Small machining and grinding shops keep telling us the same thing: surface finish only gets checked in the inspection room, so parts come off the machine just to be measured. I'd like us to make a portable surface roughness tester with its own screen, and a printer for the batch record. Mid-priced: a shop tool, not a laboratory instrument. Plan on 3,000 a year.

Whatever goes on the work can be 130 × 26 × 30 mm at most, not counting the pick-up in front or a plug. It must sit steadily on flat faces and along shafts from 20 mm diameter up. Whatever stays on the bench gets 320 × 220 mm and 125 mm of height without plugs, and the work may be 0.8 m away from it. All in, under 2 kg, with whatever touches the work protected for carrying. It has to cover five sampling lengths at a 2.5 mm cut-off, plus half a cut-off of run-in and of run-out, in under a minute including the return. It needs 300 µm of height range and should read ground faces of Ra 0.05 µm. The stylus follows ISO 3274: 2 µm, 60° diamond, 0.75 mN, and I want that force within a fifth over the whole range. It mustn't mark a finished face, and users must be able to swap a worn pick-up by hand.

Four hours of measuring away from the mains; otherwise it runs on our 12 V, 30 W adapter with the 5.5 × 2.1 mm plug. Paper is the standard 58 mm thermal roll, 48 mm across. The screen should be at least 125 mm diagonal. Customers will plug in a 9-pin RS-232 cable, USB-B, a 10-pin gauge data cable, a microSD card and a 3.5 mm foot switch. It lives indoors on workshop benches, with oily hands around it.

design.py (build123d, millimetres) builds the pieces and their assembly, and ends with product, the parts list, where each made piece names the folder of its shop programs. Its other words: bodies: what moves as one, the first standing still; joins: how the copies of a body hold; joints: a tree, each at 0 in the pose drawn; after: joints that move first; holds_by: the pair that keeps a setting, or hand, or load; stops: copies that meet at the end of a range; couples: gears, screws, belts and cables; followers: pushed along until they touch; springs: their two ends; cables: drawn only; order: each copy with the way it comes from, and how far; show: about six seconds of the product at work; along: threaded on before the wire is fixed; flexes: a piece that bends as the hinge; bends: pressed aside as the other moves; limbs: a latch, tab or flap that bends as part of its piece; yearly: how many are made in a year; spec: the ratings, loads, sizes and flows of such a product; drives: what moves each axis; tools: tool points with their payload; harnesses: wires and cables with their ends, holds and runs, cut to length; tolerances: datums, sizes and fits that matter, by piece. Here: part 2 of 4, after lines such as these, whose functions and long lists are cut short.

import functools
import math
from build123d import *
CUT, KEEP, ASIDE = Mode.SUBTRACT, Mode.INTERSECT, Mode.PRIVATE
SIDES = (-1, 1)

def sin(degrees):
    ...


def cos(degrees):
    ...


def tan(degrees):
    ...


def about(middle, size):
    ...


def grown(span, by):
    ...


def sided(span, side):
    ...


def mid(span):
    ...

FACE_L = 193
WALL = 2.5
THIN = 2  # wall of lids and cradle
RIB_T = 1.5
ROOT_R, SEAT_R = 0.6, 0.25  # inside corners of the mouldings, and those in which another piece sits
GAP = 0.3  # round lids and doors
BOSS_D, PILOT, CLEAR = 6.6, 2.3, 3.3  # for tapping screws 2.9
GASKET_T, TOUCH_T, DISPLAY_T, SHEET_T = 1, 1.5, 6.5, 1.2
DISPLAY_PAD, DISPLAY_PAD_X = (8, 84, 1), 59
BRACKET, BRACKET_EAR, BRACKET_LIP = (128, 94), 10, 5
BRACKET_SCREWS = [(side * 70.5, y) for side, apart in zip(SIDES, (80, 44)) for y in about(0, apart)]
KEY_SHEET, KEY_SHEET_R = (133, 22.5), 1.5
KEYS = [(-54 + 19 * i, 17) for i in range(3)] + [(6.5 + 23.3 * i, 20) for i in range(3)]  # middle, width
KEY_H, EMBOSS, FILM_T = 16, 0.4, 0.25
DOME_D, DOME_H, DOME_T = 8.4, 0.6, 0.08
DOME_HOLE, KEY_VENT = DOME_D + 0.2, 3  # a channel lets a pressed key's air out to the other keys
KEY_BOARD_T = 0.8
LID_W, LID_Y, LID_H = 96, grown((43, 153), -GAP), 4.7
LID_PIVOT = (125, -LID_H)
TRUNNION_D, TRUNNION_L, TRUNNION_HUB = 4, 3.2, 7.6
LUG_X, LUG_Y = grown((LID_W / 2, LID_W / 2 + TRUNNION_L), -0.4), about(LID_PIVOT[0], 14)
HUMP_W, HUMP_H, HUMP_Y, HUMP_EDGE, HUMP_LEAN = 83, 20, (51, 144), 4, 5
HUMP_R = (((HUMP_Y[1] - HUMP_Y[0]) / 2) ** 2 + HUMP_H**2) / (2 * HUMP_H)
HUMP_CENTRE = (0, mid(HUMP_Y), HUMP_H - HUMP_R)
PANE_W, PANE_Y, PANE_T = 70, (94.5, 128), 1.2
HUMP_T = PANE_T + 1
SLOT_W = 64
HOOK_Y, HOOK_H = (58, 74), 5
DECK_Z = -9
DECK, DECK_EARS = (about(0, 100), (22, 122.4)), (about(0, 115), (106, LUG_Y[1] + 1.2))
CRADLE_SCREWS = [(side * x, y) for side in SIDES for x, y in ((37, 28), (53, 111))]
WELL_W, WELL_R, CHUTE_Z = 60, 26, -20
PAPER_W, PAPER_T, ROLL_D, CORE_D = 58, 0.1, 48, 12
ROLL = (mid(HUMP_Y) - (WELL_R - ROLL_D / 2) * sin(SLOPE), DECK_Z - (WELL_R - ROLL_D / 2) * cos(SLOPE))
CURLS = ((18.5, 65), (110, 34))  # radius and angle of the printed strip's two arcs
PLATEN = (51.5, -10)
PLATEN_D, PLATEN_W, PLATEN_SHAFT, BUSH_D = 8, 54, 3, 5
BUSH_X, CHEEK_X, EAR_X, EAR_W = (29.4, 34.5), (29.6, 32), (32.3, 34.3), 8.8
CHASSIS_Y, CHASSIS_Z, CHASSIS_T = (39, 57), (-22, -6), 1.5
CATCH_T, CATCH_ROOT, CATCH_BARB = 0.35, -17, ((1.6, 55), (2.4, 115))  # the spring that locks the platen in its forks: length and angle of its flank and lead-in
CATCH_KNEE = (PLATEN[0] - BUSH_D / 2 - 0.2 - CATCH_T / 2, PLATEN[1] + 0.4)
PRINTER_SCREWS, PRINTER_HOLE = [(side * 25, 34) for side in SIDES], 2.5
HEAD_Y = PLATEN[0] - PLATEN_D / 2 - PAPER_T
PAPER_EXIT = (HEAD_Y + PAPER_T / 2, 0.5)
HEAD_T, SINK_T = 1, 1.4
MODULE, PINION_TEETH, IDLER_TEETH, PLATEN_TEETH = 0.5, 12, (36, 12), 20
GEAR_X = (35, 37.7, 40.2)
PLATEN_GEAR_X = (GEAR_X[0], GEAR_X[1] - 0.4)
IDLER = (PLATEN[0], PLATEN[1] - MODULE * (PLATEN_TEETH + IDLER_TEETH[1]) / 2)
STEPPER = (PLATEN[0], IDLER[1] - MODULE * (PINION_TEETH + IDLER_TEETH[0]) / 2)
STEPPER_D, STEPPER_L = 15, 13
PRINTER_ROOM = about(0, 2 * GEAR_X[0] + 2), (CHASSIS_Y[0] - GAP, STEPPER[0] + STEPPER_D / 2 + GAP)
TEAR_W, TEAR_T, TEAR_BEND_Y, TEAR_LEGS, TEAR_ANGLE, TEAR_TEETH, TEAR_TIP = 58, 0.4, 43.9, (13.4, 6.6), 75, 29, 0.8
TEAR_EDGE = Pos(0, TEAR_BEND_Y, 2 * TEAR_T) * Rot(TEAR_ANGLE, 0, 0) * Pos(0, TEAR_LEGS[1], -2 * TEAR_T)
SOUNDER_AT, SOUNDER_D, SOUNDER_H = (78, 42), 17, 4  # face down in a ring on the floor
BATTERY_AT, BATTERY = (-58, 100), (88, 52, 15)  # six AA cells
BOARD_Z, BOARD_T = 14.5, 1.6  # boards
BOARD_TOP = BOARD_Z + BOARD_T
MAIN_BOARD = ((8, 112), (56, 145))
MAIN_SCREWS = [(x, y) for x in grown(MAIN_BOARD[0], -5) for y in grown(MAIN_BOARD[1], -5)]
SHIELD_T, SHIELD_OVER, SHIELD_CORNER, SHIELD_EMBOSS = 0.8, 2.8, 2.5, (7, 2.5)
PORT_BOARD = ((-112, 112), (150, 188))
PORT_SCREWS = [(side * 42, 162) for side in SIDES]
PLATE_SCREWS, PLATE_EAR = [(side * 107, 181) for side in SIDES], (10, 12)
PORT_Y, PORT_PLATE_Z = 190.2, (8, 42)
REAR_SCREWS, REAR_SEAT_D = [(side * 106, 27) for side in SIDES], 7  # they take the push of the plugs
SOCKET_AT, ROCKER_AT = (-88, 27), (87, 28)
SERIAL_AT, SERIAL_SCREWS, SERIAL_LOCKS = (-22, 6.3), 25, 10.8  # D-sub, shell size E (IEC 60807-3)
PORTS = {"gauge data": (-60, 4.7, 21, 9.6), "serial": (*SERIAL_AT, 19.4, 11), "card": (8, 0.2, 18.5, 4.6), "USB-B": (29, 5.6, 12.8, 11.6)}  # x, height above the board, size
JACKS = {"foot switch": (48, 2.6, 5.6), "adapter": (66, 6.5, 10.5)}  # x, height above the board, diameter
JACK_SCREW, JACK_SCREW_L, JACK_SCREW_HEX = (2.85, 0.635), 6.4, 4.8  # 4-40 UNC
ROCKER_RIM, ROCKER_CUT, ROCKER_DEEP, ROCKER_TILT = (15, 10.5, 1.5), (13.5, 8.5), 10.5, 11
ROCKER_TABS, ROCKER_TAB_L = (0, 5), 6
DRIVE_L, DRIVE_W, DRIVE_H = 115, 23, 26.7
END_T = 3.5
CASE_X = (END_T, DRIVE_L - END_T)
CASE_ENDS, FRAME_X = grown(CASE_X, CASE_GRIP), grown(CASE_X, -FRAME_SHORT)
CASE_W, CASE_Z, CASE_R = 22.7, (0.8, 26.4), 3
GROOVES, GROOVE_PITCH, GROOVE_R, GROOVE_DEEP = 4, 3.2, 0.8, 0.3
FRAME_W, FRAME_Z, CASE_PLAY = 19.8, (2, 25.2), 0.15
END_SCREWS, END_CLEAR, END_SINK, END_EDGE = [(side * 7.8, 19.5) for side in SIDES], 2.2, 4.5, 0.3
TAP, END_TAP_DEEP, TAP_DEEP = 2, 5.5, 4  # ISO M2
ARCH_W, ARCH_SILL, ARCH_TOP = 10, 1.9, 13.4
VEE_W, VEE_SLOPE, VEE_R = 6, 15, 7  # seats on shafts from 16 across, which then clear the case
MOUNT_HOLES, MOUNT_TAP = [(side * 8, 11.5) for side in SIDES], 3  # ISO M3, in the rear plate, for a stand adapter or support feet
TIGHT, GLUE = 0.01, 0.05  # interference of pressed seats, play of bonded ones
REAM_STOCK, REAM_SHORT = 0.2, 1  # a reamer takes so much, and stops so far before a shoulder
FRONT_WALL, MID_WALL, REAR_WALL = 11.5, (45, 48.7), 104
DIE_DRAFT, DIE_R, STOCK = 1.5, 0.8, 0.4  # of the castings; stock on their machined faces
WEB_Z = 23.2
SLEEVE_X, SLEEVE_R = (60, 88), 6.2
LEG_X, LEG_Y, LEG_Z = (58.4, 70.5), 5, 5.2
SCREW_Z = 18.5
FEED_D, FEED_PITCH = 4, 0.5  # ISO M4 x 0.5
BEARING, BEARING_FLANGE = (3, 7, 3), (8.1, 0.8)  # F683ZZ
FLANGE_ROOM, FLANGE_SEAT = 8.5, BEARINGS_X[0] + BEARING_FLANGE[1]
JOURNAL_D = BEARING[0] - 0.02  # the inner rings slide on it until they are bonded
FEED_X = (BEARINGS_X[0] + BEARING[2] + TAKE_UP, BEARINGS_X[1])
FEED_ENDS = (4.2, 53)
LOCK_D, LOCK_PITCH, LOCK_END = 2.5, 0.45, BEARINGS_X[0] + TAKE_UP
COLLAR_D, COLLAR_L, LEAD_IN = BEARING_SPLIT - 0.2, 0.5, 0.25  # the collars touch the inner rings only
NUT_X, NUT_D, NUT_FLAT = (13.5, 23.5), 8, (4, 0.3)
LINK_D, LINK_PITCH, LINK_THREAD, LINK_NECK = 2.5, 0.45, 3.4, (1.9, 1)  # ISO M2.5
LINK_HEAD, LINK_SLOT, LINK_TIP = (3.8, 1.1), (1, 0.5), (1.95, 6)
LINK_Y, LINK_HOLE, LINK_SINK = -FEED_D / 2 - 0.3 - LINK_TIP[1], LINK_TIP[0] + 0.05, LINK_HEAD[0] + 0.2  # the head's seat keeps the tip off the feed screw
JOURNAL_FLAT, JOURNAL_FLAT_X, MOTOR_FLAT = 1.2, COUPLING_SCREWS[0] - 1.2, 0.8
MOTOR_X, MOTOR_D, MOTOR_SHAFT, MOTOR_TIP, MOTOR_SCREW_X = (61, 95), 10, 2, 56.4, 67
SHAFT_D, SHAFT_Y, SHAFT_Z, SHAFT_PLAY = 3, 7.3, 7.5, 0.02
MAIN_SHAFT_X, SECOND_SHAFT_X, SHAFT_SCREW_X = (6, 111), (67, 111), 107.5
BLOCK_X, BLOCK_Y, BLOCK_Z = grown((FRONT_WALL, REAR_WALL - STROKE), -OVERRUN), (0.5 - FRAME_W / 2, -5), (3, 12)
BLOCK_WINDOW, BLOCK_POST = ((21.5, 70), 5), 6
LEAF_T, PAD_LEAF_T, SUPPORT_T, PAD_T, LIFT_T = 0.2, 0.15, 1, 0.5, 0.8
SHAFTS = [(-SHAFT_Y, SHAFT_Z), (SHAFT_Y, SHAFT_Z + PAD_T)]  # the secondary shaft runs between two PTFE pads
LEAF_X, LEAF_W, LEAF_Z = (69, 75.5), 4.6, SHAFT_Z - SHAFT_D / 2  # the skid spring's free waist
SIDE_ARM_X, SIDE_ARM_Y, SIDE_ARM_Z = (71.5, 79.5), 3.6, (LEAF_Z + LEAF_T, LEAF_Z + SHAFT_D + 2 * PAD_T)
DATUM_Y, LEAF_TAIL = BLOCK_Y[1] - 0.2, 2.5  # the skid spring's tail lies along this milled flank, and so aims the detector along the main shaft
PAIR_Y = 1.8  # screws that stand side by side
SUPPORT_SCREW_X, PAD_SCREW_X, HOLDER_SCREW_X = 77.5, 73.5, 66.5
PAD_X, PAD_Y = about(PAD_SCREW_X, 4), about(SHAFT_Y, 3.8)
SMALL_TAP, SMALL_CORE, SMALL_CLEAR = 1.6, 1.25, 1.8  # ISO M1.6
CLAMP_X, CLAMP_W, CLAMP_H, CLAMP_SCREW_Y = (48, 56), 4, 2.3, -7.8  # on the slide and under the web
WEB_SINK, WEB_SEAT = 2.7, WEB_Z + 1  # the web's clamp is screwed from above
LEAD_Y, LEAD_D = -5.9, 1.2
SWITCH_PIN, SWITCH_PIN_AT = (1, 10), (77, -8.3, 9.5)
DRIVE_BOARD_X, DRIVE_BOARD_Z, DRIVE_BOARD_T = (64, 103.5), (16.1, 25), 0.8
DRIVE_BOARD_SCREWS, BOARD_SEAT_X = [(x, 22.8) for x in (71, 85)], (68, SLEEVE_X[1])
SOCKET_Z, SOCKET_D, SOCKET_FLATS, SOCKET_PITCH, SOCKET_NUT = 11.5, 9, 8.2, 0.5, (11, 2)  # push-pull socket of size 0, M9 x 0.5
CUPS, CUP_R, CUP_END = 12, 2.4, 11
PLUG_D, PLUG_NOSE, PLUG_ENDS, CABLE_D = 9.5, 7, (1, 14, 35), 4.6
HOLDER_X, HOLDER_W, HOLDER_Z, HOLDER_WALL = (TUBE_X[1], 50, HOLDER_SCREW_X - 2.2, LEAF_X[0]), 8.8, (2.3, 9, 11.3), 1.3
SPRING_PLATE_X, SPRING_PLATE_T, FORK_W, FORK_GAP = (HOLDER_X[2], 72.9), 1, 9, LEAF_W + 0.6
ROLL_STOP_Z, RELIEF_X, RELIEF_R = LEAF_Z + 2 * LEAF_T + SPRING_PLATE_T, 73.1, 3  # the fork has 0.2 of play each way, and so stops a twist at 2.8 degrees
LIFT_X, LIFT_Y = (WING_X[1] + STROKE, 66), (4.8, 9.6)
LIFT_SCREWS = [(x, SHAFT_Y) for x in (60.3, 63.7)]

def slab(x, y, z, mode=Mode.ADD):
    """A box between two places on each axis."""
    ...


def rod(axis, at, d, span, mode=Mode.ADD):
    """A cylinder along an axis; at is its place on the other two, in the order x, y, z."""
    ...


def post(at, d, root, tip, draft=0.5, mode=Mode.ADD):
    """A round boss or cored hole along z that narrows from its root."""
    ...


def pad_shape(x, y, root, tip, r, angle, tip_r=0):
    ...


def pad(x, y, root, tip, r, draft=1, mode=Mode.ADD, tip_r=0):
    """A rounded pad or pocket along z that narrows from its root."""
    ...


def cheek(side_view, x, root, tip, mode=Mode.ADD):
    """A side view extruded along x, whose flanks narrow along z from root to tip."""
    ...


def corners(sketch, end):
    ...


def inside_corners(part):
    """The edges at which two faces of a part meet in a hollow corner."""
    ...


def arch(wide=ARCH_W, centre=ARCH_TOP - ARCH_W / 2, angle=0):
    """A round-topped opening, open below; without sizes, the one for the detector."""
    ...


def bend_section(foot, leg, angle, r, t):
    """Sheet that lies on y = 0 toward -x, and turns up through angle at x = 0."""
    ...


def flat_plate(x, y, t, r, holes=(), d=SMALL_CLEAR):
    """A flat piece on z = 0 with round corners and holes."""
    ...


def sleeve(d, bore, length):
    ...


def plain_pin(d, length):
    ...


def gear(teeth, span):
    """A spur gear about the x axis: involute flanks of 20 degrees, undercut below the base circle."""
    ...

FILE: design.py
def make_display_pad():
    wide, high, r = DISPLAY_PAD
    return flat_plate(about(0, wide), about(0, high), GASKET_T, r)


def make_display_bracket():
    with BuildPart() as bracket:
        with BuildSketch(Plane.YZ):
            with Locations((BRACKET[1] / 2, 0)):
                add(bend_section(BRACKET[1] / 2, BRACKET_LIP, 90, SHEET_T, SHEET_T))
            mirror(about=Plane.YZ)
        extrude(amount=BRACKET[0] / 2, both=True)
        for x, y in BRACKET_SCREWS:
            pad(about(x - math.copysign(2, x), BRACKET_EAR + 3), about(y, BRACKET_EAR), 0, SHEET_T, 2, 0)
            rod("z", (x, y), CLEAR, (0, SHEET_T), CUT)
    return bracket.part


def key_hollows():
    return [pad_shape(about(x, wide - 0.2), about(0, KEY_H - 0.2), 0, EMBOSS, 1.7, 45) for x, wide in KEYS]


def make_key_sheet():
    with BuildPart() as sheet:
        pad(about(0, KEY_SHEET[0]), about(0, KEY_SHEET[1]), 0, FILM_T, KEY_SHEET_R, 0)
        for x, wide in KEYS:
            pad(about(x, wide), about(0, KEY_H), FILM_T, FILM_T + EMBOSS, 1.8, 45)
        add(key_hollows(), mode=CUT)
    return sheet.part


def make_key_spacer():
    with BuildPart() as spacer:
        add(flat_plate(about(0, KEY_SHEET[0]), about(0, KEY_SHEET[1]), FILM_T, KEY_SHEET_R, [(x, 0) for x, _ in KEYS], DOME_HOLE))
        slab((KEYS[0][0], KEYS[-1][0]), about(0, KEY_VENT), (0, FILM_T), CUT)
    return spacer.part


def make_key_board():
    return flat_plate(about(0, KEY_SHEET[0]), about(0, KEY_SHEET[1]), KEY_BOARD_T, KEY_SHEET_R)


def make_key_dome():
    r = DOME_D / 2
    with BuildPart() as dome:
        with BuildSketch(Plane.XZ):
            with BuildLine():
                TangentArc((0, DOME_H), (r, DOME_T), tangent=(1, 0))
                Line((r, DOME_T), (r, 0))
                TangentArc((0, DOME_H - DOME_T), (r, 0), tangent=(1, 0))
                Line((0, DOME_H - DOME_T), (0, DOME_H))
            make_face()
        revolve(axis=Axis.Z)
    return dome.part


# ---- Printer


@functools.cache
def hump(inset):
    """The lid's hump over the paper roll, inset from its skin."""
    top, root = HUMP_R - inset, HUMP_R - HUMP_H - 2 * THIN
    halves = [HUMP_W / 2 - inset - (r - HUMP_R + HUMP_H) * tan(HUMP_LEAN) for r in (root, top)]
    with BuildPart() as body:
        with BuildSketch(Plane(HUMP_CENTRE)) as section:
            Polygon((-halves[0], root), (halves[0], root), (halves[1], top), (-halves[1], top), align=None)
            fillet(corners(section, -1), HUMP_EDGE - inset)
        revolve(axis=Axis(HUMP_CENTRE, (1, 0, 0)), revolution_arc=180)
        split(bisect_by=Plane.XY.offset(-THIN), keep=Keep.TOP)
    return body.part


def hump_patch(x, y, outer, inner):
    """A piece of the hump's barrel between two depths under its skin, rounded below."""
    with BuildPart() as patch:
        rod("x", HUMP_CENTRE[1:], 2 * (HUMP_R - outer), grown(x, 1))
        rod("x", HUMP_CENTRE[1:], 2 * (HUMP_R - inner), grown(x, 1), CUT)
        pad(x, y, HUMP_H + 2, 0, 0.7, 0.5, KEEP)
        fillet(min(patch.faces().sort_by(SortBy.AREA)[-2:], key=lambda face: face.radius).edges(), 0.5)
    return patch.part


def paper_guides():
    """Two ribs on the hump, between which the printed strip slides."""
    with BuildPart() as guides:
        with BuildSketch(Plane(HUMP_CENTRE)):
            with Locations(*[(side * (PANE_W / 2 - 1), HUMP_R - 0.5) for side in SIDES]):
                Trapezoid(2.1, 1.3, 85, align=(Align.CENTER, Align.MIN))
        revolve(axis=Axis(HUMP_CENTRE, (1, 0, 0)), revolution_arc=180)
        pad(about(0, HUMP_W), (LID_Y[0], PANE_Y[0] + 1), -0.5, HUMP_H + 2, 1, mode=KEEP)
    return guides.part


def hook_mouth():
    """The hollow under the lid's finger hook, open to the front and below."""
    with BuildPart() as mouth:
        with BuildSketch(mode=ASIDE) as side:
            Polygon((HOOK_Y[0] - 2.1, -THIN - 1), (HOOK_Y[1] + 3.8, -THIN - 1), (HOOK_Y[0] + 2.7, HOOK_H - RIB_T), (HOOK_Y[0] - 1.5, HOOK_H - RIB_T), align=None)
        cheek(side, (THIN + 0.05 - LID_W / 2, 0.5 - HUMP_W / 2), -LID_H, HOOK_H)
        fillet([e for e in mouth.edges().filter_by(Axis.X, reverse=True) if e.center().Z > 0], ROOT_R)
    return mouth.part


@functools.cache
def lid_hollow():
    """The room inside the lid's walls and hump, running on below the platen."""
    inset = THIN + (CHUTE_Z + LID_H) * tan(1)
    with BuildPart() as hollow:
        pad(about(0, LID_W - 2 * inset), grown(LID_Y, -inset), CHUTE_Z, -THIN, 1.2)
        add(hump(HUMP_T))
        fillet(inside_corners(hollow.part), THIN)
    return hollow.part


def ear_keyhole():
    """The seat of the platen's bushes with its narrower mouth, right across the lid."""
    with BuildPart() as keyhole:
        with BuildSketch(Plane.YZ):
            with Locations(PLATEN):
                Circle(BUSH_D / 2)
                Trapezoid(BUSH_D, 3, 83, align=(Align.CENTER, Align.MAX))
        extrude(amount=LID_W, both=True)
    return keyhole.part


def make_printer_lid():
    half = LID_W / 2
    with BuildPart() as lid:
        # tray with the finger hook, the hump and its paper guides
        with BuildSketch(Plane.YZ.offset(-half)):
            Polygon((HOOK_Y[0], 0), (HOOK_Y[1], 0), (HOOK_Y[0] + 3, HOOK_H), (HOOK_Y[0] + 0.1, HOOK_H), align=None)
        extrude(amount=half - HUMP_W / 2 + HUMP_EDGE)
        slab(about(0, LID_W), LID_Y, (-LID_H, 0))
        pad(about(0, LID_W), LID_Y, -LID_H, HOOK_H, 1, mode=KEEP)
        add(hump(0))
        fillet(inside_corners(lid.part), 1)
        add(paper_guides())
        add(lid_hollow(), mode=CUT)
        # ears that snap over the platen's bushes
        for side in SIDES:
            add(pad_shape(sided(grown(EAR_X, 0.1), side), about(PLATEN[0], EAR_W), LID_H, PLATEN[1] - 3, 0.8, 0.5) & lid_hollow())
        fillet(inside_corners(lid.part), ROOT_R)
        add(ear_keyhole(), mode=CUT)
        # window, paper slot, mouth of the hook
        add(hump_patch(about(0, PANE_W + 0.2), grown(PANE_Y, 0.1), -1, PANE_T), mode=CUT)
        pad(about(0, PANE_W - 4), grown(PANE_Y, -2), HUMP_H + 2, 0, 1, 0.5, CUT)
        pad(about(0, SLOT_W), (LID_Y[0] - 5, HUMP_Y[0] + 0.5), THIN, -LID_H, 1, mode=CUT)
        add(hook_mouth(), mode=CUT)
        # trunnions with thrust collars, on hubs under the side walls
        with BuildSketch(mode=ASIDE) as hub:
            with Locations(LID_PIVOT):
                Circle(TRUNNION_HUB / 2)
        for side in SIDES:
            cheek(hub, sided((half - THIN, half), side), -LID_H, DECK_Z)
            for d, out in ((TRUNNION_D + 1.5, 0.1), (TRUNNION_D, TRUNNION_L)):
                rod("x", LID_PIVOT, d, sided((half - 1, half + out), side))
            fillet(lid.edges(Select.NEW), GAP)
    return lid.part


def make_lid_window():
    return hump_patch(about(0, PANE_W), PANE_Y, 0, PANE_T)


def paper_well(wall):
    """The roll's well and the chute to the platen, grown by a wall."""
    with BuildPart() as well:
        with BuildSketch(Plane.YZ):
            with Locations((mid(HUMP_Y), DECK_Z)):
                Circle(WELL_R + wall)
                Rectangle(mid(HUMP_Y) - CHASSIS_Y[0], DECK_Z - CHUTE_Z + wall, align=Align.MAX)
        extrude(amount=WELL_W, both=True)
        pad(about(0, WELL_W + 2 * wall), (PLATEN[0] - wall, LID_Y[1]), DECK_Z, DECK_Z - 2 * WELL_R, 2 + wall, mode=KEEP)
        fillet(inside_corners(well.part), 2 * THIN - wall)
        fillet([e for e in well.edges() if e.bounding_box().max.Z < CHUTE_Z + 0.1 and e.center().X > WELL_W / 4], ROOT_R + wall)
    return well.part


def make_paper_cradle():
    under = DECK_Z - THIN
    with BuildPart() as cradle:
        # deck with the well, the printer's bosses, rails on which the lid rests, and lugs for its trunnions
        for x, y in (DECK, DECK_EARS):
            pad(x, y, under, DECK_Z, 3)
        add(paper_well(THIN))
        for at in PRINTER_SCREWS:
            post(at, 5, under, under - 4)
        for side in SIDES:
            pad(about(side * (LID_W - THIN) / 2, RIB_T), (LID_Y[0] + 1, LUG_Y[0] - 2), DECK_Z, -LID_H, 0.5)
            pad(sided(LUG_X, side), LUG_Y, DECK_Z, -WALL, 0.5)
        fillet(inside_corners(cradle.part), ROOT_R)
        post((0, mid(HUMP_Y)), 12, under - WELL_R + 1, under - WELL_R - 0.1, 70)  # flat for the sprue
        add(paper_well(0), mode=CUT)
        # bearings, which the shell closes, and slots for the lid's side walls
        with BuildSketch(Plane.YZ):
            with Locations(Location(LID_PIVOT, 180)):
                add(arch(TRUNNION_D + 0.2, 0, 1))
        extrude(amount=LID_W, both=True, mode=CUT)
        for side in SIDES:
            pad(sided((WELL_W / 2 + 3 * THIN, LID_W / 2 + GAP), side), (DECK[1][1], FACE_L), DECK_Z + 1, under, 0.5, mode=CUT)
        # opening for the printer and its gears, screw holes
        pad(*PRINTER_ROOM, DECK_Z, CHUTE_Z - 2 * THIN, 0.5, 0.5, CUT)
        pad((EAR_X[1] - 1, GEAR_X[2] + 3), (CHASSIS_Y[0] - GAP, CHASSIS_Y[1] + 5), DECK_Z, under, 0.5, 0.5, CUT)
        for at in CRADLE_SCREWS:
            rod("z", at, CLEAR, (under, DECK_Z), CUT)
        for at in PRINTER_SCREWS:
            post(at, 1.75, DECK_Z, under - 4, mode=CUT)
    return cradle.part


def tear_notches():
    """The gaps between the tear bar's blunt teeth, along the x axis."""
    pitch = TEAR_W / TEAR_TEETH
    with BuildSketch() as notches:
        with GridLocations(pitch, 0, TEAR_TEETH - 1, 1):
            RegularPolygon((pitch - TEAR_TIP) / 2, 4)
    return notches.sketch


def make_tear_bar():
    with BuildPart() as bar:
        with BuildSketch(Plane.YZ):
            with Locations((TEAR_BEND_Y, 0)):
                add(bend_section(*TEAR_LEGS, TEAR_ANGLE, TEAR_T, TEAR_T))
        extrude(amount=TEAR_W / 2, both=True)
        extrude(TEAR_EDGE * tear_notches(), amount=2 * TEAR_T, both=True, mode=CUT)
        for at in PRINTER_SCREWS:
            rod("z", at, PRINTER_HOLE, (0, TEAR_T), CUT)
    return bar.part


def make_printer_chassis():
    wide, low = about(0, 2 * CHEEK_X[1]), STEPPER[1] - STEPPER_D / 2 - 1
    case_y = about(PLATEN[0], STEPPER_D)
    with BuildPart() as chassis:
        slab(wide, CHASSIS_Y, (CHASSIS_Z[0], CHUTE_Z))
        slab(wide, (CHASSIS_Y[0], CHASSIS_Y[0] + CHASSIS_T), (CHASSIS_Z[0], DECK_Z + CHASSIS_T))
        slab(about(0, TEAR_W), (CHASSIS_Y[0] - 9, CHASSIS_Y[0]), (DECK_Z, DECK_Z + CHASSIS_T))
        for side in SIDES:
            slab(sided(CHEEK_X, side), CHASSIS_Y, CHASSIS_Z)
        with BuildSketch(Plane.YZ):  # forks for the platen's bushes
            with Locations((PLATEN[0], 0)):
                SlotCenterToCenter(-2 * PLATEN[1], BUSH_D + 0.4, rotation=90)
        extrude(amount=LID_W, both=True, mode=CUT)
        for back, root in ((CATCH_T / 2, CHUTE_Z), (1.5, CATCH_ROOT)):  # seat and room of the catch
            slab(wide, (CATCH_KNEE[0] - back, CATCH_KNEE[0] + CATCH_T / 2), (root, 0), CUT)
        slab(about(0, 18), (HEAD_Y - HEAD_T - 0.5, HEAD_Y + 0.5), (CHASSIS_Z[0], CHUTE_Z), CUT)  # slot for the head's ribbon
        slab((8, 12), about(PLATEN[0] + 2, 3), (CHUTE_Z, CHUTE_Z + 4.5))  # paper sensor
        # gear case with the idler's pin
        slab((CHEEK_X[1], GEAR_X[0] - 0.1), case_y, (low, PLATEN[1] - 4.5))
        slab((GEAR_X[2] + 0.1, GEAR_X[2] + CHASSIS_T), case_y, (low, PLATEN[1] - 2))
        slab((CHEEK_X[1], GEAR_X[2] + CHASSIS_T), case_y, (low, low + CHASSIS_T))
        rod("x", IDLER, 1.95, (CHEEK_X[1], GEAR_X[2] + CHASSIS_T))
        rod("x", STEPPER, 1.55, (CHEEK_X[1], GEAR_X[0]), CUT)
        for at in PRINTER_SCREWS:
            rod("z", at, PRINTER_HOLE, (DECK_Z, DECK_Z + CHASSIS_T), CUT)
    return chassis.part


def make_platen_catch():
    """A leaf in each fork springs over the platen's bush, and so keeps the lid shut."""
    with BuildPart() as catch:
        with BuildSketch(Plane.YZ):
            with BuildLine():
                flank = PolarLine(CATCH_KNEE, *CATCH_BARB[0], mode=ASIDE)
                lead_in = PolarLine(flank @ 1, *CATCH_BARB[1], mode=ASIDE)
                FilletPolyline((CATCH_KNEE[0], CHUTE_Z), CATCH_KNEE, flank @ 1, lead_in @ 1, radius=2 * CATCH_T)
            trace(line_width=CATCH_T)
        extrude(amount=CHEEK_X[1], both=True)
        slab(about(0, 2 * CHEEK_X[0]), CHASSIS_Y, (CATCH_ROOT, 0), CUT)
    return catch.part


def make_print_head():
    high = (CHUTE_Z, PLATEN[1] + 2.2)
    with BuildPart() as head:
        slab(about(0, PLATEN_W), (HEAD_Y - HEAD_T, HEAD_Y), high)
        slab(about(0, 2 * CHEEK_X[0]), (HEAD_Y - HEAD_T - SINK_T, HEAD_Y - HEAD_T), high)  # heat sink
    return head.part


def make_head_spring():
    return sleeve(4, 3, HEAD_Y - HEAD_T - SINK_T - CHASSIS_Y[0] - CHASSIS_T)


def make_printer_motor():
    with BuildPart() as motor:
        rod("x", (0, 0), STEPPER_D, (CHEEK_X[1] - STEPPER_L, CHEEK_X[1]))
        chamfer(motor.edges().group_by(Axis.X)[0], 0.6)
        rod("x", (0, 0), 5, (CHEEK_X[1] - STEPPER_L - 1.5, CHEEK_X[1]))
        rod("x", (0, 0), 1.55, (CHEEK_X[1] - STEPPER_L, CHEEK_X[1]), CUT)
    return motor.part


def make_printer_pinion():
    with BuildPart() as pinion:
        rod("x", (0, 0), 1.5, (CHEEK_X[1] - STEPPER_L + 0.1, GEAR_X[2]))
        gear(PINION_TEETH, GEAR_X[1:])
    return pinion.part


def make_printer_idler():
    with BuildPart() as idler:
        gear(IDLER_TEETH[0], GEAR_X[1:])
        gear(IDLER_TEETH[1], GEAR_X[:2])
        rod("x", (0, 0), 2, (GEAR_X[0], GEAR_X[2]), CUT)
    return idler.part


def make_platen_shaft():
    with BuildPart() as shaft:
        rod("x", (0, 0), PLATEN_SHAFT - 0.05, (-BUSH_X[1], PLATEN_GEAR_X[1]))
        rod("x", (0, 0), PLATEN_SHAFT + 1, about(0, 2 * BUSH_X[0] - 0.2))
        slab(PLATEN_GEAR_X, about(0, PLATEN_SHAFT), (1, PLATEN_SHAFT), CUT)  # flat for the gear
    return shaft.part


def make_platen_gear():
    with BuildPart() as wheel:
        gear(PLATEN_TEETH, PLATEN_GEAR_X)
        add(make_platen_shaft(), mode=CUT)
    return wheel.part


def make_platen_roller():
    return sleeve(PLATEN_D, PLATEN_SHAFT + 1, PLATEN_W)


def make_platen_bush():
    return sleeve(BUSH_D, PLATEN_SHAFT, BUSH_X[1] - BUSH_X[0])


def make_paper_roll():
    return sleeve(ROLL_D, CORE_D, PAPER_W)


def make_paper_strip():
    wrap, outer, leave = (PLATEN_D + PAPER_T) / 2, (ROLL_D + PAPER_T) / 2, 25
    start = (ROLL[0] - outer * cos(leave), ROLL[1] - outer * sin(leave))
    low, front = PLATEN[1] - wrap, PLATEN[0] - wrap
    with BuildPart() as strip:
        with BuildSketch(Plane.YZ):
            with BuildLine():
                FilletPolyline(start, (start[0] - (low - start[1]) * tan(leave), low), (front, low), PAPER_EXIT, radius=wrap)
            trace(line_width=PAPER_T)
        extrude(amount=PAPER_W / 2, both=True)
    return strip.part


def make_printout():
    with BuildPart() as strip:
        with BuildSketch(Plane.YZ):
            with BuildLine():
                rise = JernArc(PAPER_EXIT, (0, 1), CURLS[0][0], -CURLS[0][1])
                JernArc(rise @ 1, rise % 1, CURLS[1][0], -CURLS[1][1])
            trace(line_width=PAPER_T)
        extrude(amount=PAPER_W / 2, both=True)
    return strip.part


# ---- Boards, ports and battery


def make_main_board():
    return flat_plate(*MAIN_BOARD, BOARD_T, 2, MAIN_SCREWS, 3.2)


def make_shield_plate():
    """Screens the pickup's amplifier from below; its embosses bear on the main board's ground pads."""
    d, high = SHIELD_EMBOSS
    with BuildPart() as shield:
        slab(*(grown(span, SHIELD_OVER) for span in MAIN_BOARD), (0, SHIELD_T))
        chamfer(shield.edges().filter_by(Axis.Z), SHIELD_CORNER)
        for at in MAIN_SCREWS:
            post(at, d + 2 * high, SHIELD_T, SHIELD_T + high, 45)
            post(at, d + 2 * high, 0, high, 45, CUT)
            rod("z", at, CLEAR, (high, high + SHIELD_T), CUT)
    return shield.part


def make_port_board():
    x, _, wide, _ = PORTS["card"]
    with BuildPart() as board:
        add(flat_plate(*PORT_BOARD, BOARD_T, 2, PORT_SCREWS + PLATE_SCREWS, 3.2))
        slab(about(x, wide - 1), (PORT_BOARD[1][1], PORT_Y), (0, BOARD_T))  # tongue under the card socket
        fillet([e for e in board.edges().filter_by(Axis.Z) if abs(e.center().X - x) < wide], 1)
        for x in about(SERIAL_AT[0], SERIAL_SCREWS):  # board locks of the D-sub
            rod("z", (x, PORT_Y - SERIAL_LOCKS), 3.2, (0, BOARD_T), CUT)
    return board.part


def socket_cutout():
    """The panel cut-out of a size 0 push-pull socket, whose flats keep it from turning."""
    with BuildSketch() as cutout:
        Circle((SOCKET_D + 0.1) / 2)
        Rectangle(SOCKET_FLATS + 0.1, 2 * SOCKET_D, mode=KEEP)
        fillet(cutout.vertices(), 1.6)
    return cutout.sketch


def port_face():
    """The port plate without its ears, seen from the front."""
    top, half = BOARD_TOP, PORT_BOARD[0][1]
    with BuildSketch() as face:
        with Locations((0, BOARD_Z + SHEET_T)):
            Rectangle(2 * half, PORT_PLATE_Z[1] - BOARD_Z - SHEET_T, align=(Align.CENTER, Align.MIN))
        with Locations((0, PORT_PLATE_Z[0])):
            Rectangle(2 * (half - PLATE_EAR[0] - 1.5), BOARD_Z, align=(Align.CENTER, Align.MIN))
        fillet(corners(face, 0) + corners(face, -1), 2)
        for x, z, wide, high in PORTS.values():
            with Locations((x, top + z)):
                RectangleRounded(wide, high, 0.5, mode=CUT)
        for x, z, d in JACKS.values():
            with Locations((x, top + z)):
                Circle(d / 2, mode=CUT)
        with Locations(*[(x, top + SERIAL_AT[1]) for x in about(SERIAL_AT[0], SERIAL_SCREWS)]):
            Circle(CLEAR / 2, mode=CUT)
        with Locations(*REAR_SCREWS):
            Circle(PILOT / 2, mode=CUT)
        with Locations(ROCKER_AT):
            Rectangle(*ROCKER_CUT, mode=CUT)
        with Locations(SOCKET_AT):
            add(socket_cutout(), mode=CUT)
    return face.sketch


def make_port_plate():
    with BuildPart() as plate:
        extrude(Plane.XZ.offset(-PORT_Y) * port_face(), amount=SHEET_T)
        for x, y in PLATE_SCREWS:  # ears under the port board
            with BuildSketch(Plane.YZ.offset(x)):
                with Locations((PORT_Y - 2 * SHEET_T, BOARD_Z - SHEET_T)):
                    add(bend_section(PLATE_EAR[1], SHEET_T, 90, SHEET_T, SHEET_T))
            extrude(amount=PLATE_EAR[0] / 2, both=True)
            rod("z", (x, y), CLEAR, (BOARD_Z - SHEET_T, BOARD_Z), CUT)
    return plate.part


def make_serial_socket():
    """D-sub plug with nine pins (IEC 60807-3, shell size E), about the middle of its flange."""
    wide, high, shell_l, pitch, rows = 30.8, 2 * SERIAL_AT[1], 6, 2.77, 2.84
    with BuildPart() as socket:
        slab(about(0, wide), (-12.7, 0), about(0, high))
        for side in SIDES:
            slab(sided((9.6, wide), side), (-13, -5.5), (3 - high / 2, high), CUT)
            rod("y", (side * SERIAL_SCREWS / 2, 0), JACK_SCREW[0], (-6, 0), CUT)
            rod("z", (side * SERIAL_SCREWS / 2, SHEET_T - SERIAL_LOCKS), 3.1, (-high / 2 - 3, -high / 2))
        with BuildSketch(Plane.XZ) as shell:
            Trapezoid(18.9, 9.2, 80, rotation=180)
            fillet(shell.vertices(), 3)
            offset(amount=-0.4, mode=CUT)
            for count, z in ((5, rows / 2), (4, -rows / 2)):
                with Locations((0, z)), GridLocations(pitch, 0, count, 1):
                    Circle(0.5)
        extrude(amount=-shell_l)
    return socket.part


def make_jack_screw():
    with BuildPart() as screw:
        with BuildSketch():
            RegularPolygon(JACK_SCREW_HEX / 2, 6, major_radius=False)
        extrude(amount=JACK_SCREW_HEX)
        rod("z", (0, 0), JACK_SCREW[0], (-JACK_SCREW_L, 0))
        rod("z", (0, 0), 0.8 * JACK_SCREW[0], (0.8, JACK_SCREW_HEX), CUT)
    return screw.part


def make_gauge_socket():
    """Shrouded header with ten angled pins (IEC 60603-13), from its mouth and the board."""
    wide, high, pitch, wire = 20.4, 8.9, 2.54, 0.64
    with BuildPart() as socket:
        slab(about(0, wide), (-high, 0), (0, high))
        slab(about(0, wide - 2.4), (-6.5, 0), about(high / 2, 6.5), CUT)
        slab(about(0, 4.5), (-6.5, 0), (high / 2, high), CUT)
        for side in SIDES:
            back, z = -12 - side * pitch / 2, (high + side * pitch) / 2
            for k in range(-2, 3):
                slab(about(k * pitch, wire), (back, -0.6), about(z, wire))
                slab(about(k * pitch, wire), about(back, wire), (0, z + wire / 2))
    return socket.part


def make_foot_jack():
    """Socket for a 3.5 mm jack plug (IEC 60603-11), from its mouth and the board."""
    z, nose, length = JACKS["foot switch"][1], 2.5, 14.5
    with BuildPart() as jack:
        slab(about(0, 6.2), (-length, -nose), (0, 2 * z))
        rod("y", (0, z), 5, (-nose, 0))
        rod("y", (0, z), 3.6, (0.4 - length, 0), CUT)
    return jack.part


def make_battery_pack():
    with BuildPart() as pack:
        slab(about(0, BATTERY[0]), about(0, BATTERY[1]), (0, BATTERY[2]))
        fillet(pack.edges().filter_by(Axis.Y), 7)
    return pack.part


def make_sounder():
    """A piezo disc in a round case, with its port at z = 0."""
    with BuildPart() as sounder:
        rod("z", (0, 0), SOUNDER_D, (0, SOUNDER_H))
        chamfer(sounder.edges().group_by(Axis.Z)[-1], 0.3)
        rod("z", (0, 0), 2.5, (0, SOUNDER_H / 2), CUT)
    return sounder.part


def make_power_switch():
    end = ROCKER_CUT[0] / 2 - 0.2
    with BuildPart() as housing:
        pad(about(0, ROCKER_RIM[0]), about(0, ROCKER_RIM[1]), 0, ROCKER_RIM[2], 1, 0)
        chamfer(housing.faces().sort_by(Axis.Z)[-1].edges(), 0.5)
        slab(about(0, ROCKER_CUT[0] - 0.3), about(0, ROCKER_CUT[1] - 0.3), (-ROCKER_DEEP, 0))
        with BuildSketch(Plane.XZ):  # snap wedges
            Polygon((end, -0.8), (end + 0.75, -2.4), (end, -6.8), align=None)
            mirror(about=Plane.YZ)
        extrude(amount=1.9, both=True)
        slab(about(0, ROCKER_CUT[0] - 2.3), about(0, ROCKER_CUT[1] - 1.7), (-4, ROCKER_RIM[2]), CUT)
        rod("y", (0, ROCKER_RIM[2] / 2), 1.3, about(0, ROCKER_CUT[1] - 0.8), CUT)
        for x in ROCKER_TABS:
            slab(about(x, 0.8), about(0, 2.8), (-ROCKER_DEEP - ROCKER_TAB_L, -ROCKER_DEEP))
    return housing.part


def make_power_rocker():
    r, top = ROCKER_CUT[0] / 2 - 1.3, ROCKER_RIM[2] / 2 + 0.3
    with BuildPart() as rocker:
        with BuildSketch(Plane.XZ):
            with Locations(Location((0, ROCKER_RIM[2] / 2), ROCKER_TILT)):
                Circle(r)
                Polygon((0, top), (-r, top + r * tan(ROCKER_TILT)), (-r, -2), (r, -2), (r, top + r * tan(ROCKER_TILT)), align=None, mode=KEEP)
        extrude(amount=ROCKER_CUT[1] / 2 - 1, both=True)
        rod("y", (0, ROCKER_RIM[2] / 2), 1.2, about(0, ROCKER_CUT[1] - 0.9))
    return rocker.part


def make_cable_socket():
    with BuildPart() as socket:
        rod("z", (0, 0), SOCKET_D, (-7, 0))
        slab(about(0, SOCKET_FLATS), about(0, 2 * SOCKET_D), (-7, 0), KEEP)
        rod("z", (0, 0), SOCKET_D + 1, (0, PLUG_ENDS[0]))
        rod("z", (0, 0), PLUG_NOSE, (-9, -7))
        rod("z", (0, 0), PLUG_NOSE, (-5.5, PLUG_ENDS[0]), CUT)
        with PolarLocations(CUP_R, CUPS):  # solder cups
            rod("z", (0, 0), 0.6, (-CUP_END, -9))
    return socket.part


def make_socket_nut():
    d, high = SOCKET_NUT
    with BuildPart() as nut:
        add(sleeve(d, SOCKET_D, high))
        slab(about(0, d), about(0, 1.2), (high - 0.7, high), CUT)
    return nut.part


def make_cable_plug():
    with BuildPart() as plug:
        rod("z", (0, 0), PLUG_D, PLUG_ENDS[:2])
        chamfer(plug.edges().filter_by(GeomType.CIRCLE), 0.3)
        rod("z", (0, 0), PLUG_NOSE, (-5.3, PLUG_ENDS[0]))
    return plug.part


def make_plug_boot():
    start, end = PLUG_ENDS[1:]
    with BuildPart() as boot:
        with BuildSketch(Plane.XZ):
            Polygon((0, start), (PLUG_D / 2, start), (PLUG_D / 2, start + 7), (PLUG_D / 2 - 0.8, start + 9), (CABLE_D / 2 + 0.4, end), (0, end), align=None)
            with Locations(*[(PLUG_D / 2 - 0.95 - 0.3 * k, start + 11.5 + 3 * k) for k in range(3)]):  # bend grooves
                Circle(0.55, mode=CUT)
            with Locations((PLUG_D / 2 + 1.1, start + 3.5)):  # grip groove
                Circle(1.5, mode=CUT)
        revolve(axis=Axis.Z)
    return boot.part

# ---- Drive unit


def drive_section(wide, z, top_r, low_r):
    with BuildSketch() as section:
        with Locations((0, mid(z))):
            Rectangle(wide, z[1] - z[0])
        fillet(corners(section, -1), top_r)
        fillet(corners(section, 0), low_r)
    return section.sketch


def make_drive_case():
    with BuildPart() as case:
        with BuildSketch(Plane.YZ.offset(CASE_ENDS[0])):
            add(drive_section(CASE_W, CASE_Z, CASE_R, 1))
            add(drive_section(FRAME_W + 2 * CASE_PLAY, grown(FRAME_Z, CASE_PLAY), CASE_R - 1.2, 0.4), mode=CUT)
            with Locations((0, mid(CASE_Z))):
                with GridLocations(CASE_W + 2 * (GROOVE_R - GROOVE_DEEP), GROOVE_PITCH, 2, GROOVES):
                    Circle(GROOVE_R, mode=CUT)
        extrude(amount=CASE_ENDS[1] - CASE_ENDS[0])
    return case.part


def end_outline(arched):
    """An end plate's outline; the vee between its feet rests on round work."""
    apex = (0, VEE_W / 2 * tan(VEE_SLOPE))
    with BuildSketch() as outline:
        add(drive_section(DRIVE_W, (0, DRIVE_H), CASE_R + 0.3, 0.8))
        Polygon((-VEE_W / 2, 0), (VEE_W / 2, 0), apex, align=None, mode=CUT)
        fillet(outline.vertices().sort_by_distance(apex)[0], VEE_R)
        if arched:
            with Locations((0, mid((ARCH_SILL, ARCH_TOP)))):
                SlotOverall(ARCH_TOP - ARCH_SILL, ARCH_W, rotation=90, mode=CUT)
    return outline.sketch


def end_plate(arched):
    """An end plate with its outer face at x = 0."""
    with BuildPart() as plate:
        extrude(Plane.YZ * end_outline(arched), amount=END_T)
        chamfer(plate.edges().filter_by(Plane.YZ), END_EDGE)
        with Locations(*[Location((0, y, z), (0, -90, 0)) for y, z in END_SCREWS]):
            CounterSinkHole(END_CLEAR / 2, END_SINK / 2, END_T, 90)
    return plate.part


def make_front_plate():
    return end_plate(True)


def make_rear_plate():
    with BuildPart() as plate:
        add(end_plate(False))
        extrude(Plane.YZ * Pos(0, SOCKET_Z) * socket_cutout(), amount=END_T, mode=CUT)
        for at in MOUNT_HOLES:
            rod("x", at, MOUNT_TAP, (0, END_T), CUT)
    return plate.part


def socket_room():
    """The gap in the frame's rear wall for the socket and its wires, open above."""
    with BuildPart() as room:
        extrude(Plane.YZ.offset(REAR_WALL - 1) * Pos(0, SOCKET_Z) * Rot(0, 0, 180) * arch(SOCKET_NUT[0] + 0.4, 0, DIE_DRAFT), amount=DRIVE_L - REAR_WALL)
    return room.part


def frame_cores():
    """What the die's front and rear slides core out of the drive frame: the bearing's room, two thick corners, and the motor's bore."""
    with BuildPart() as front:
        post((0, SCREW_Z), FLANGE_ROOM - STOCK, 0, FLANGE_SEAT - STOCK, DIE_DRAFT)
        for side in SIDES:
            post((side * 6.5, 14.2), 3.3, 0, FLANGE_SEAT + 1, DIE_DRAFT)
        fillet(front.edges().filter_by(GeomType.CIRCLE).sort_by(Axis.Z)[3:], DIE_R)
    with BuildPart() as rear:
        post((0, SCREW_Z), MOTOR_D - STOCK, SLEEVE_X[1] + 2, MOTOR_X[0] + STOCK, 1)
        fillet(rear.edges().sort_by(Axis.Z)[0], DIE_R)
    return [Plane.YZ * core.part for core in (front, rear)]


def frame_casting():
    """The drive frame as cast: its die parts under the web."""
    half, (low, top), ends = FRAME_W / 2, FRAME_Z, grown(CASE_X, 2 * STOCK)
    beyond, lean, side_y, side_low = half + 3, (WEB_Z - BLOCK_Z[1]) * tan(DIE_DRAFT), SLEEVE_R + 0.8, SCREW_Z - SLEEVE_R
    with BuildPart() as casting:
        # web, end walls that stop the slide, side wall and leg
        slab(ends, (-beyond, beyond), (WEB_Z, top))
        for x in ((0, FRONT_WALL + lean), (REAR_WALL - lean, DRIVE_L)):
            pad(x, (-beyond, beyond), WEB_Z, low, 1, DIE_DRAFT)
        pad(CASE_X, (side_y, beyond), WEB_Z, side_low, 1, DIE_DRAFT)
        pad(grown(LEG_X, lean), (LEG_Y - lean, beyond), WEB_Z, LEG_Z - STOCK, 1, DIE_DRAFT)
        # bearing wall and motor sleeve
        for x, r in (((MID_WALL[0], MID_WALL[1] + 1.5 * STOCK), SLEEVE_R - 1.6), (SLEEVE_X, SLEEVE_R)):
            with BuildSketch(mode=ASIDE) as section:
                Polygon((-r, WEB_Z), ((WEB_Z - side_low) * tan(DIE_DRAFT) - r, side_low), (beyond, side_low), (beyond, WEB_Z), align=None)
                fillet(corners(section, 0).sort_by(Axis.X)[0], r - 0.2)
            add(extrude(Plane.YZ * section.sketch, amount=DRIVE_L, both=True, mode=ASIDE) & pad_shape(x, (-beyond, beyond), WEB_Z, low, 1, DIE_DRAFT))
        slab(ends, about(0, DRIVE_W), FRAME_Z, KEEP)
        fillet(inside_corners(casting.part), DIE_R)
        pad((LEG_X[1] + 2, SLEEVE_X[1] - 2), (4.6, 7.4), side_low, side_low + 2, 1.2, 5, CUT, DIE_R)
        # the web is open over the switch board and behind the motor
        for x, y in ((DRIVE_BOARD_X[0] - 1, -SLEEVE_R), (SLEEVE_X[1], side_y)):
            for root in (top, WEB_Z - DIE_R):
                flare = abs(root - WEB_Z) * tan(2.5) - 0.03
                pad(grown((x, REAR_WALL - lean), flare), (-beyond, y + flare), root, WEB_Z, DIE_R + flare + 0.1, 2.5, CUT)
        for tip in (top, SCREW_Z - 1):
            pad(grown(BOARD_SEAT_X, -0.2), (-SLEEVE_R - STOCK, 0), WEB_Z, tip, 0.5, DIE_DRAFT)
        extrude(Plane.YZ * arch(angle=1), amount=FRONT_WALL + 1, mode=CUT)
        add(socket_room(), mode=CUT)
        # outside, drafted both ways from the parting
        with BuildSketch(Plane.YZ) as outside:
            foot = half - (WEB_Z - low) * tan(0.75)
            Polygon((-foot, low), (foot, low), (half, WEB_Z), (half - 0.05, top), (0.05 - half, top), (-half, WEB_Z), align=None)
            fillet(corners(outside, -1), 1.8)
            fillet(corners(outside, 0), 0.8)
        extrude(outside.sketch, amount=DRIVE_L, mode=KEEP)
        add(Part() + [pad_shape(ends, (-beyond, beyond), WEB_Z, tip, 1, 1) for tip in (0, DRIVE_H)], mode=KEEP)
        add(frame_cores(), mode=CUT)
    return casting.part


def make_drive_frame():
    wide, half = about(0, DRIVE_W), FRAME_W / 2
    with BuildPart() as frame:
        add(frame_casting())
        # both ends, and the seats of the lift plate, the rear bearing's flange and the switch board
        slab(FRAME_X, wide, (0, DRIVE_H), KEEP)
        slab(grown(LEG_X, 1), wide, (0, LEG_Z), CUT)
        rod("x", (0, SCREW_Z), FLANGE_ROOM, (MID_WALL[1], SLEEVE_X[1]), CUT)
        slab(grown(BOARD_SEAT_X, 1), (-half, -SLEEVE_R), FRAME_Z, CUT)
        # in one line: the bores of both bearing walls and of the motor
        rod("x", (0, SCREW_Z), BEARING[1] - TIGHT, (CASE_X[0], MID_WALL[1]), CUT)
        rod("x", (0, SCREW_Z), FLANGE_ROOM, (CASE_X[0], FLANGE_SEAT), CUT)
        rod("x", (0, SCREW_Z), MOTOR_D - REAM_STOCK, (MOTOR_X[0], SLEEVE_X[1]), CUT)
        rod("x", (0, SCREW_Z), MOTOR_D, (MOTOR_X[0] + REAM_SHORT, SLEEVE_X[1]), CUT)
        rod("y", (MOTOR_SCREW_X, SCREW_Z), TAP, (0, half), CUT)
        # guide shafts and their set screws
        for (y, z), start in zip(SHAFTS, (CASE_X[0], SECOND_SHAFT_X[0] - 1)):
            rod("x", (y, z), SHAFT_D, (start, CASE_X[1]), CUT)
            rod("z", (SHAFT_SCREW_X, y), TAP, (0, z), CUT)
        for at in END_SCREWS:
            rod("x", at, TAP, (CASE_X[0], CASE_X[0] + END_TAP_DEEP), CUT)
            rod("x", at, TAP, (CASE_X[1] - END_TAP_DEEP, CASE_X[1]), CUT)
            rod("x", at, 0.8 * TAP, (CASE_X[0], CASE_X[0] + END_TAP_DEEP + 1), CUT)
            rod("x", at, 0.8 * TAP, (CASE_X[1] - END_TAP_DEEP - 1, CASE_X[1]), CUT)
        for at in LIFT_SCREWS:
            rod("z", at, SMALL_TAP, (LEG_Z, LEG_Z + TAP_DEEP), CUT)
            rod("z", at, SMALL_CORE, (LEG_Z, LEG_Z + TAP_DEEP + 1), CUT)
        for at in DRIVE_BOARD_SCREWS:
            rod("y", at, SMALL_TAP, (-SLEEVE_R, TAP_DEEP - 1 - SLEEVE_R), CUT)
            rod("y", at, SMALL_CORE, (-SLEEVE_R, TAP_DEEP - SLEEVE_R), CUT)
        for d, z in ((SMALL_CLEAR, WEB_Z), (WEB_SINK, WEB_SEAT)):
            rod("z", (CLAMP_X[1], CLAMP_SCREW_Y), d, (z, FRAME_Z[1]), CUT)
    return frame.part


def make_main_shaft():
    return plain_pin(SHAFT_D - SHAFT_PLAY, MAIN_SHAFT_X[1] - MAIN_SHAFT_X[0])


def make_secondary_shaft():
    return plain_pin(SHAFT_D - SHAFT_PLAY, SECOND_SHAFT_X[1] - SECOND_SHAFT_X[0])


def block_casting():
    """The slide block as cast; its window leaves a short bore at each end."""
    (x0, x1), high = BLOCK_WINDOW
    with BuildPart() as casting:
        with BuildSketch(Plane.XZ.offset(-BLOCK_Y[1])) as side:
            with Locations((mid(BLOCK_X), mid(BLOCK_Z))):
                Rectangle(BLOCK_X[1] - BLOCK_X[0], BLOCK_Z[1] - BLOCK_Z[0])
            with Locations((mid(NUT_X), mid((SHAFT_Z, SCREW_Z)))):  # post for the link rod
                SlotCenterToCenter(SCREW_Z - SHAFT_Z, BLOCK_POST, rotation=90)
            fillet(side.vertices().group_by(Axis.Y)[1].sort_by(Axis.X)[1:3], 1.5)
            with Locations((mid((x0, x1)), SHAFT_Z)):
                RectangleRounded(x1 - x0, high, 0.8, mode=CUT)
        extrude(amount=BLOCK_Y[1] - BLOCK_Y[0])
        slab(SIDE_ARM_X, (BLOCK_Y[1], SIDE_ARM_Y), grown(SIDE_ARM_Z, STOCK))
    return casting.part


def make_slide_block():
    with BuildPart() as block:
        add(block_casting())
        for z in ((0, SIDE_ARM_Z[0]), (SIDE_ARM_Z[1], BLOCK_Z[1])):  # seats of both leaf springs
            slab(SIDE_ARM_X, (BLOCK_Y[1], SIDE_ARM_Y), z, CUT)
        with BuildSketch(Plane.XZ.offset(-SIDE_ARM_Y)):  # room for the skid spring's waist, and the fork's upper stop
            with Locations((RELIEF_X - RELIEF_R, ROLL_STOP_Z - RELIEF_R)):
                SlotCenterToCenter(2 * RELIEF_R, 2 * RELIEF_R)
        extrude(amount=SIDE_ARM_Y - BLOCK_Y[1], mode=CUT)
        with BuildSketch(Plane.XZ.offset(-BLOCK_Y[1])):  # flank for the skid spring's tail
            with Locations((BLOCK_X[1], SIDE_ARM_Z[0] - RELIEF_R)):
                SlotCenterToCenter(2 * (BLOCK_X[1] - LEAF_X[1]), 2 * RELIEF_R)
        extrude(amount=BLOCK_Y[1] - DATUM_Y, mode=CUT)
        rod("x", (-SHAFT_Y, SHAFT_Z), SHAFT_D, BLOCK_X, CUT)
        rod("y", (mid(NUT_X), SCREW_Z), LINK_D, BLOCK_Y, CUT)
        rod("y", (mid(NUT_X), SCREW_Z), LINK_SINK, (BLOCK_Y[0], LINK_Y), CUT)
        rod("z", SWITCH_PIN_AT[:2], SWITCH_PIN[0] + GLUE, (SWITCH_PIN_AT[2], BLOCK_Z[1]), CUT)
        rod("z", (CLAMP_X[0], CLAMP_SCREW_Y), SMALL_TAP, (SHAFT_Z, BLOCK_Z[1]), CUT)
        for at in pair(SUPPORT_SCREW_X) + pair(PAD_SCREW_X):
            rod("z", at, SMALL_TAP, SIDE_ARM_Z, CUT)
    return block.part


def pair(x):
    return [(x, side * PAIR_Y) for side in SIDES]


def forked_plate(x, y, t, screw_x):
    """A plate that clamps one end of the skid spring and reaches on past both sides of its waist."""
    with BuildPart() as plate:
        add(flat_plate(x, y, t, 0.5, pair(screw_x)))
        pad(LEAF_X, about(0, FORK_GAP), 0, t, 0.3, 0, CUT)
    return plate.part


def make_support_plate():
    return forked_plate(SIDE_ARM_X, (-FORK_W / 2, PAD_Y[1]), SUPPORT_T, SUPPORT_SCREW_X)


def make_pad_spring():
    return flat_plate(PAD_X, (-SIDE_ARM_Y, PAD_Y[1]), PAD_LEAF_T, 0.5, pair(PAD_SCREW_X))


def make_guide_pad():
    return flat_plate(PAD_X, PAD_Y, PAD_T, 0.5)


def make_skid_spring():
    """Its front edge butts on the holder's step and its tail on the slide's flank; the two edges are cut square to each other."""
    front, (start, end), back = HOLDER_X[2], LEAF_X, SIDE_ARM_X[1]
    half, waist, tail = HOLDER_W / 2, LEAF_W / 2, DATUM_Y + LEAF_TAIL
    with BuildPart() as spring:
        with BuildSketch() as outline:
            Polygon((front, -half), (start, -half), (start, -waist), (end, -waist), (end, DATUM_Y), (BLOCK_X[1], DATUM_Y), (BLOCK_X[1], tail), (back, tail),
                    (back, SIDE_ARM_Y), (end, SIDE_ARM_Y), (end, waist), (start, waist), (start, half), (front, half), align=None)
            fillet(outline.vertices(), 0.5)
            with Locations(*pair(HOLDER_SCREW_X), *pair(SUPPORT_SCREW_X)):
                Circle(SMALL_CLEAR / 2, mode=CUT)
        extrude(amount=LEAF_T)
    return spring.part


def make_spring_plate():
    """Clamps the skid spring to the holder; its fork lies between the slide's arm and the support plate."""
    return forked_plate(SPRING_PLATE_X, about(0, FORK_W), SPRING_PLATE_T, HOLDER_SCREW_X)


def make_lift_plate():
    return flat_plate(LIFT_X, LIFT_Y, LIFT_T, 0.4, LIFT_SCREWS)


def make_lead_clamp():
    wide = about(0, CLAMP_W)
    with BuildPart() as clamp:
        pad(wide, (BLOCK_Y[0], LEAD_Y + 1.6), 0, CLAMP_H, 0.8)
        chamfer(clamp.edges().group_by(Axis.Z)[-1], 0.6)
        rod("z", (0, CLAMP_SCREW_Y), SMALL_CLEAR - 0.1, (0, CLAMP_H), CUT)
        slab(wide, about(LEAD_Y, LEAD_D), (0, LEAD_D - 0.2), CUT)
    return clamp.part


def make_feed_screw():
    with BuildPart() as screw:
        rod("x", (0, 0), LOCK_D, (FEED_ENDS[0], LOCK_END))
        rod("x", (0, 0), JOURNAL_D, (LOCK_END, FEED_ENDS[1]))
        chamfer(screw.edges().group_by(Axis.X)[0] + screw.edges().group_by(Axis.X)[-1], LEAD_IN)
        rod("x", (0, 0), FEED_D, FEED_X)
        slab((JOURNAL_FLAT_X, FEED_ENDS[1]), (-FEED_D, -JOURNAL_FLAT), about(0, FEED_D), CUT)
    return screw.part


def make_feed_nut():
    with BuildPart() as nut:
        rod("x", (0, 0), NUT_D, NUT_X)
        chamfer(nut.edges().filter_by(GeomType.CIRCLE), LEAD_IN)
        rod("x", (0, 0), FEED_D, NUT_X, CUT)
        slab(about(mid(NUT_X), NUT_FLAT[0]), (-NUT_D, NUT_FLAT[1] - NUT_D / 2), about(0, NUT_D), CUT)
        rod("y", (mid(NUT_X), 0), LINK_HOLE, (-NUT_D, 0), CUT)  # the nut floats on the link rod
    return nut.part


def make_link_rod():
    """A shouldered screw with a plain tip, from the seat of its head."""
    crest = LINK_THREAD - (LINK_D - LINK_TIP[0]) / 2
    with BuildPart() as link:
        rod("z", (0, 0), LINK_D, (LINK_NECK[1], crest))
        post((0, 0), LINK_D, crest, LINK_THREAD, 45)
        rod("z", (0, 0), LINK_TIP[0], (LINK_THREAD, LINK_TIP[1]))
        chamfer(link.edges().group_by(Axis.Z)[-1], 0.2)
        rod("z", (0, 0), LINK_NECK[0], (0, LINK_NECK[1]))
        rod("z", (0, 0), LINK_HEAD[0], (-LINK_HEAD[1], 0))
        slab(about(0, LINK_SINK), about(0, LINK_SLOT[0]), about(-LINK_HEAD[1], 2 * LINK_SLOT[1]), CUT)
    return link.part
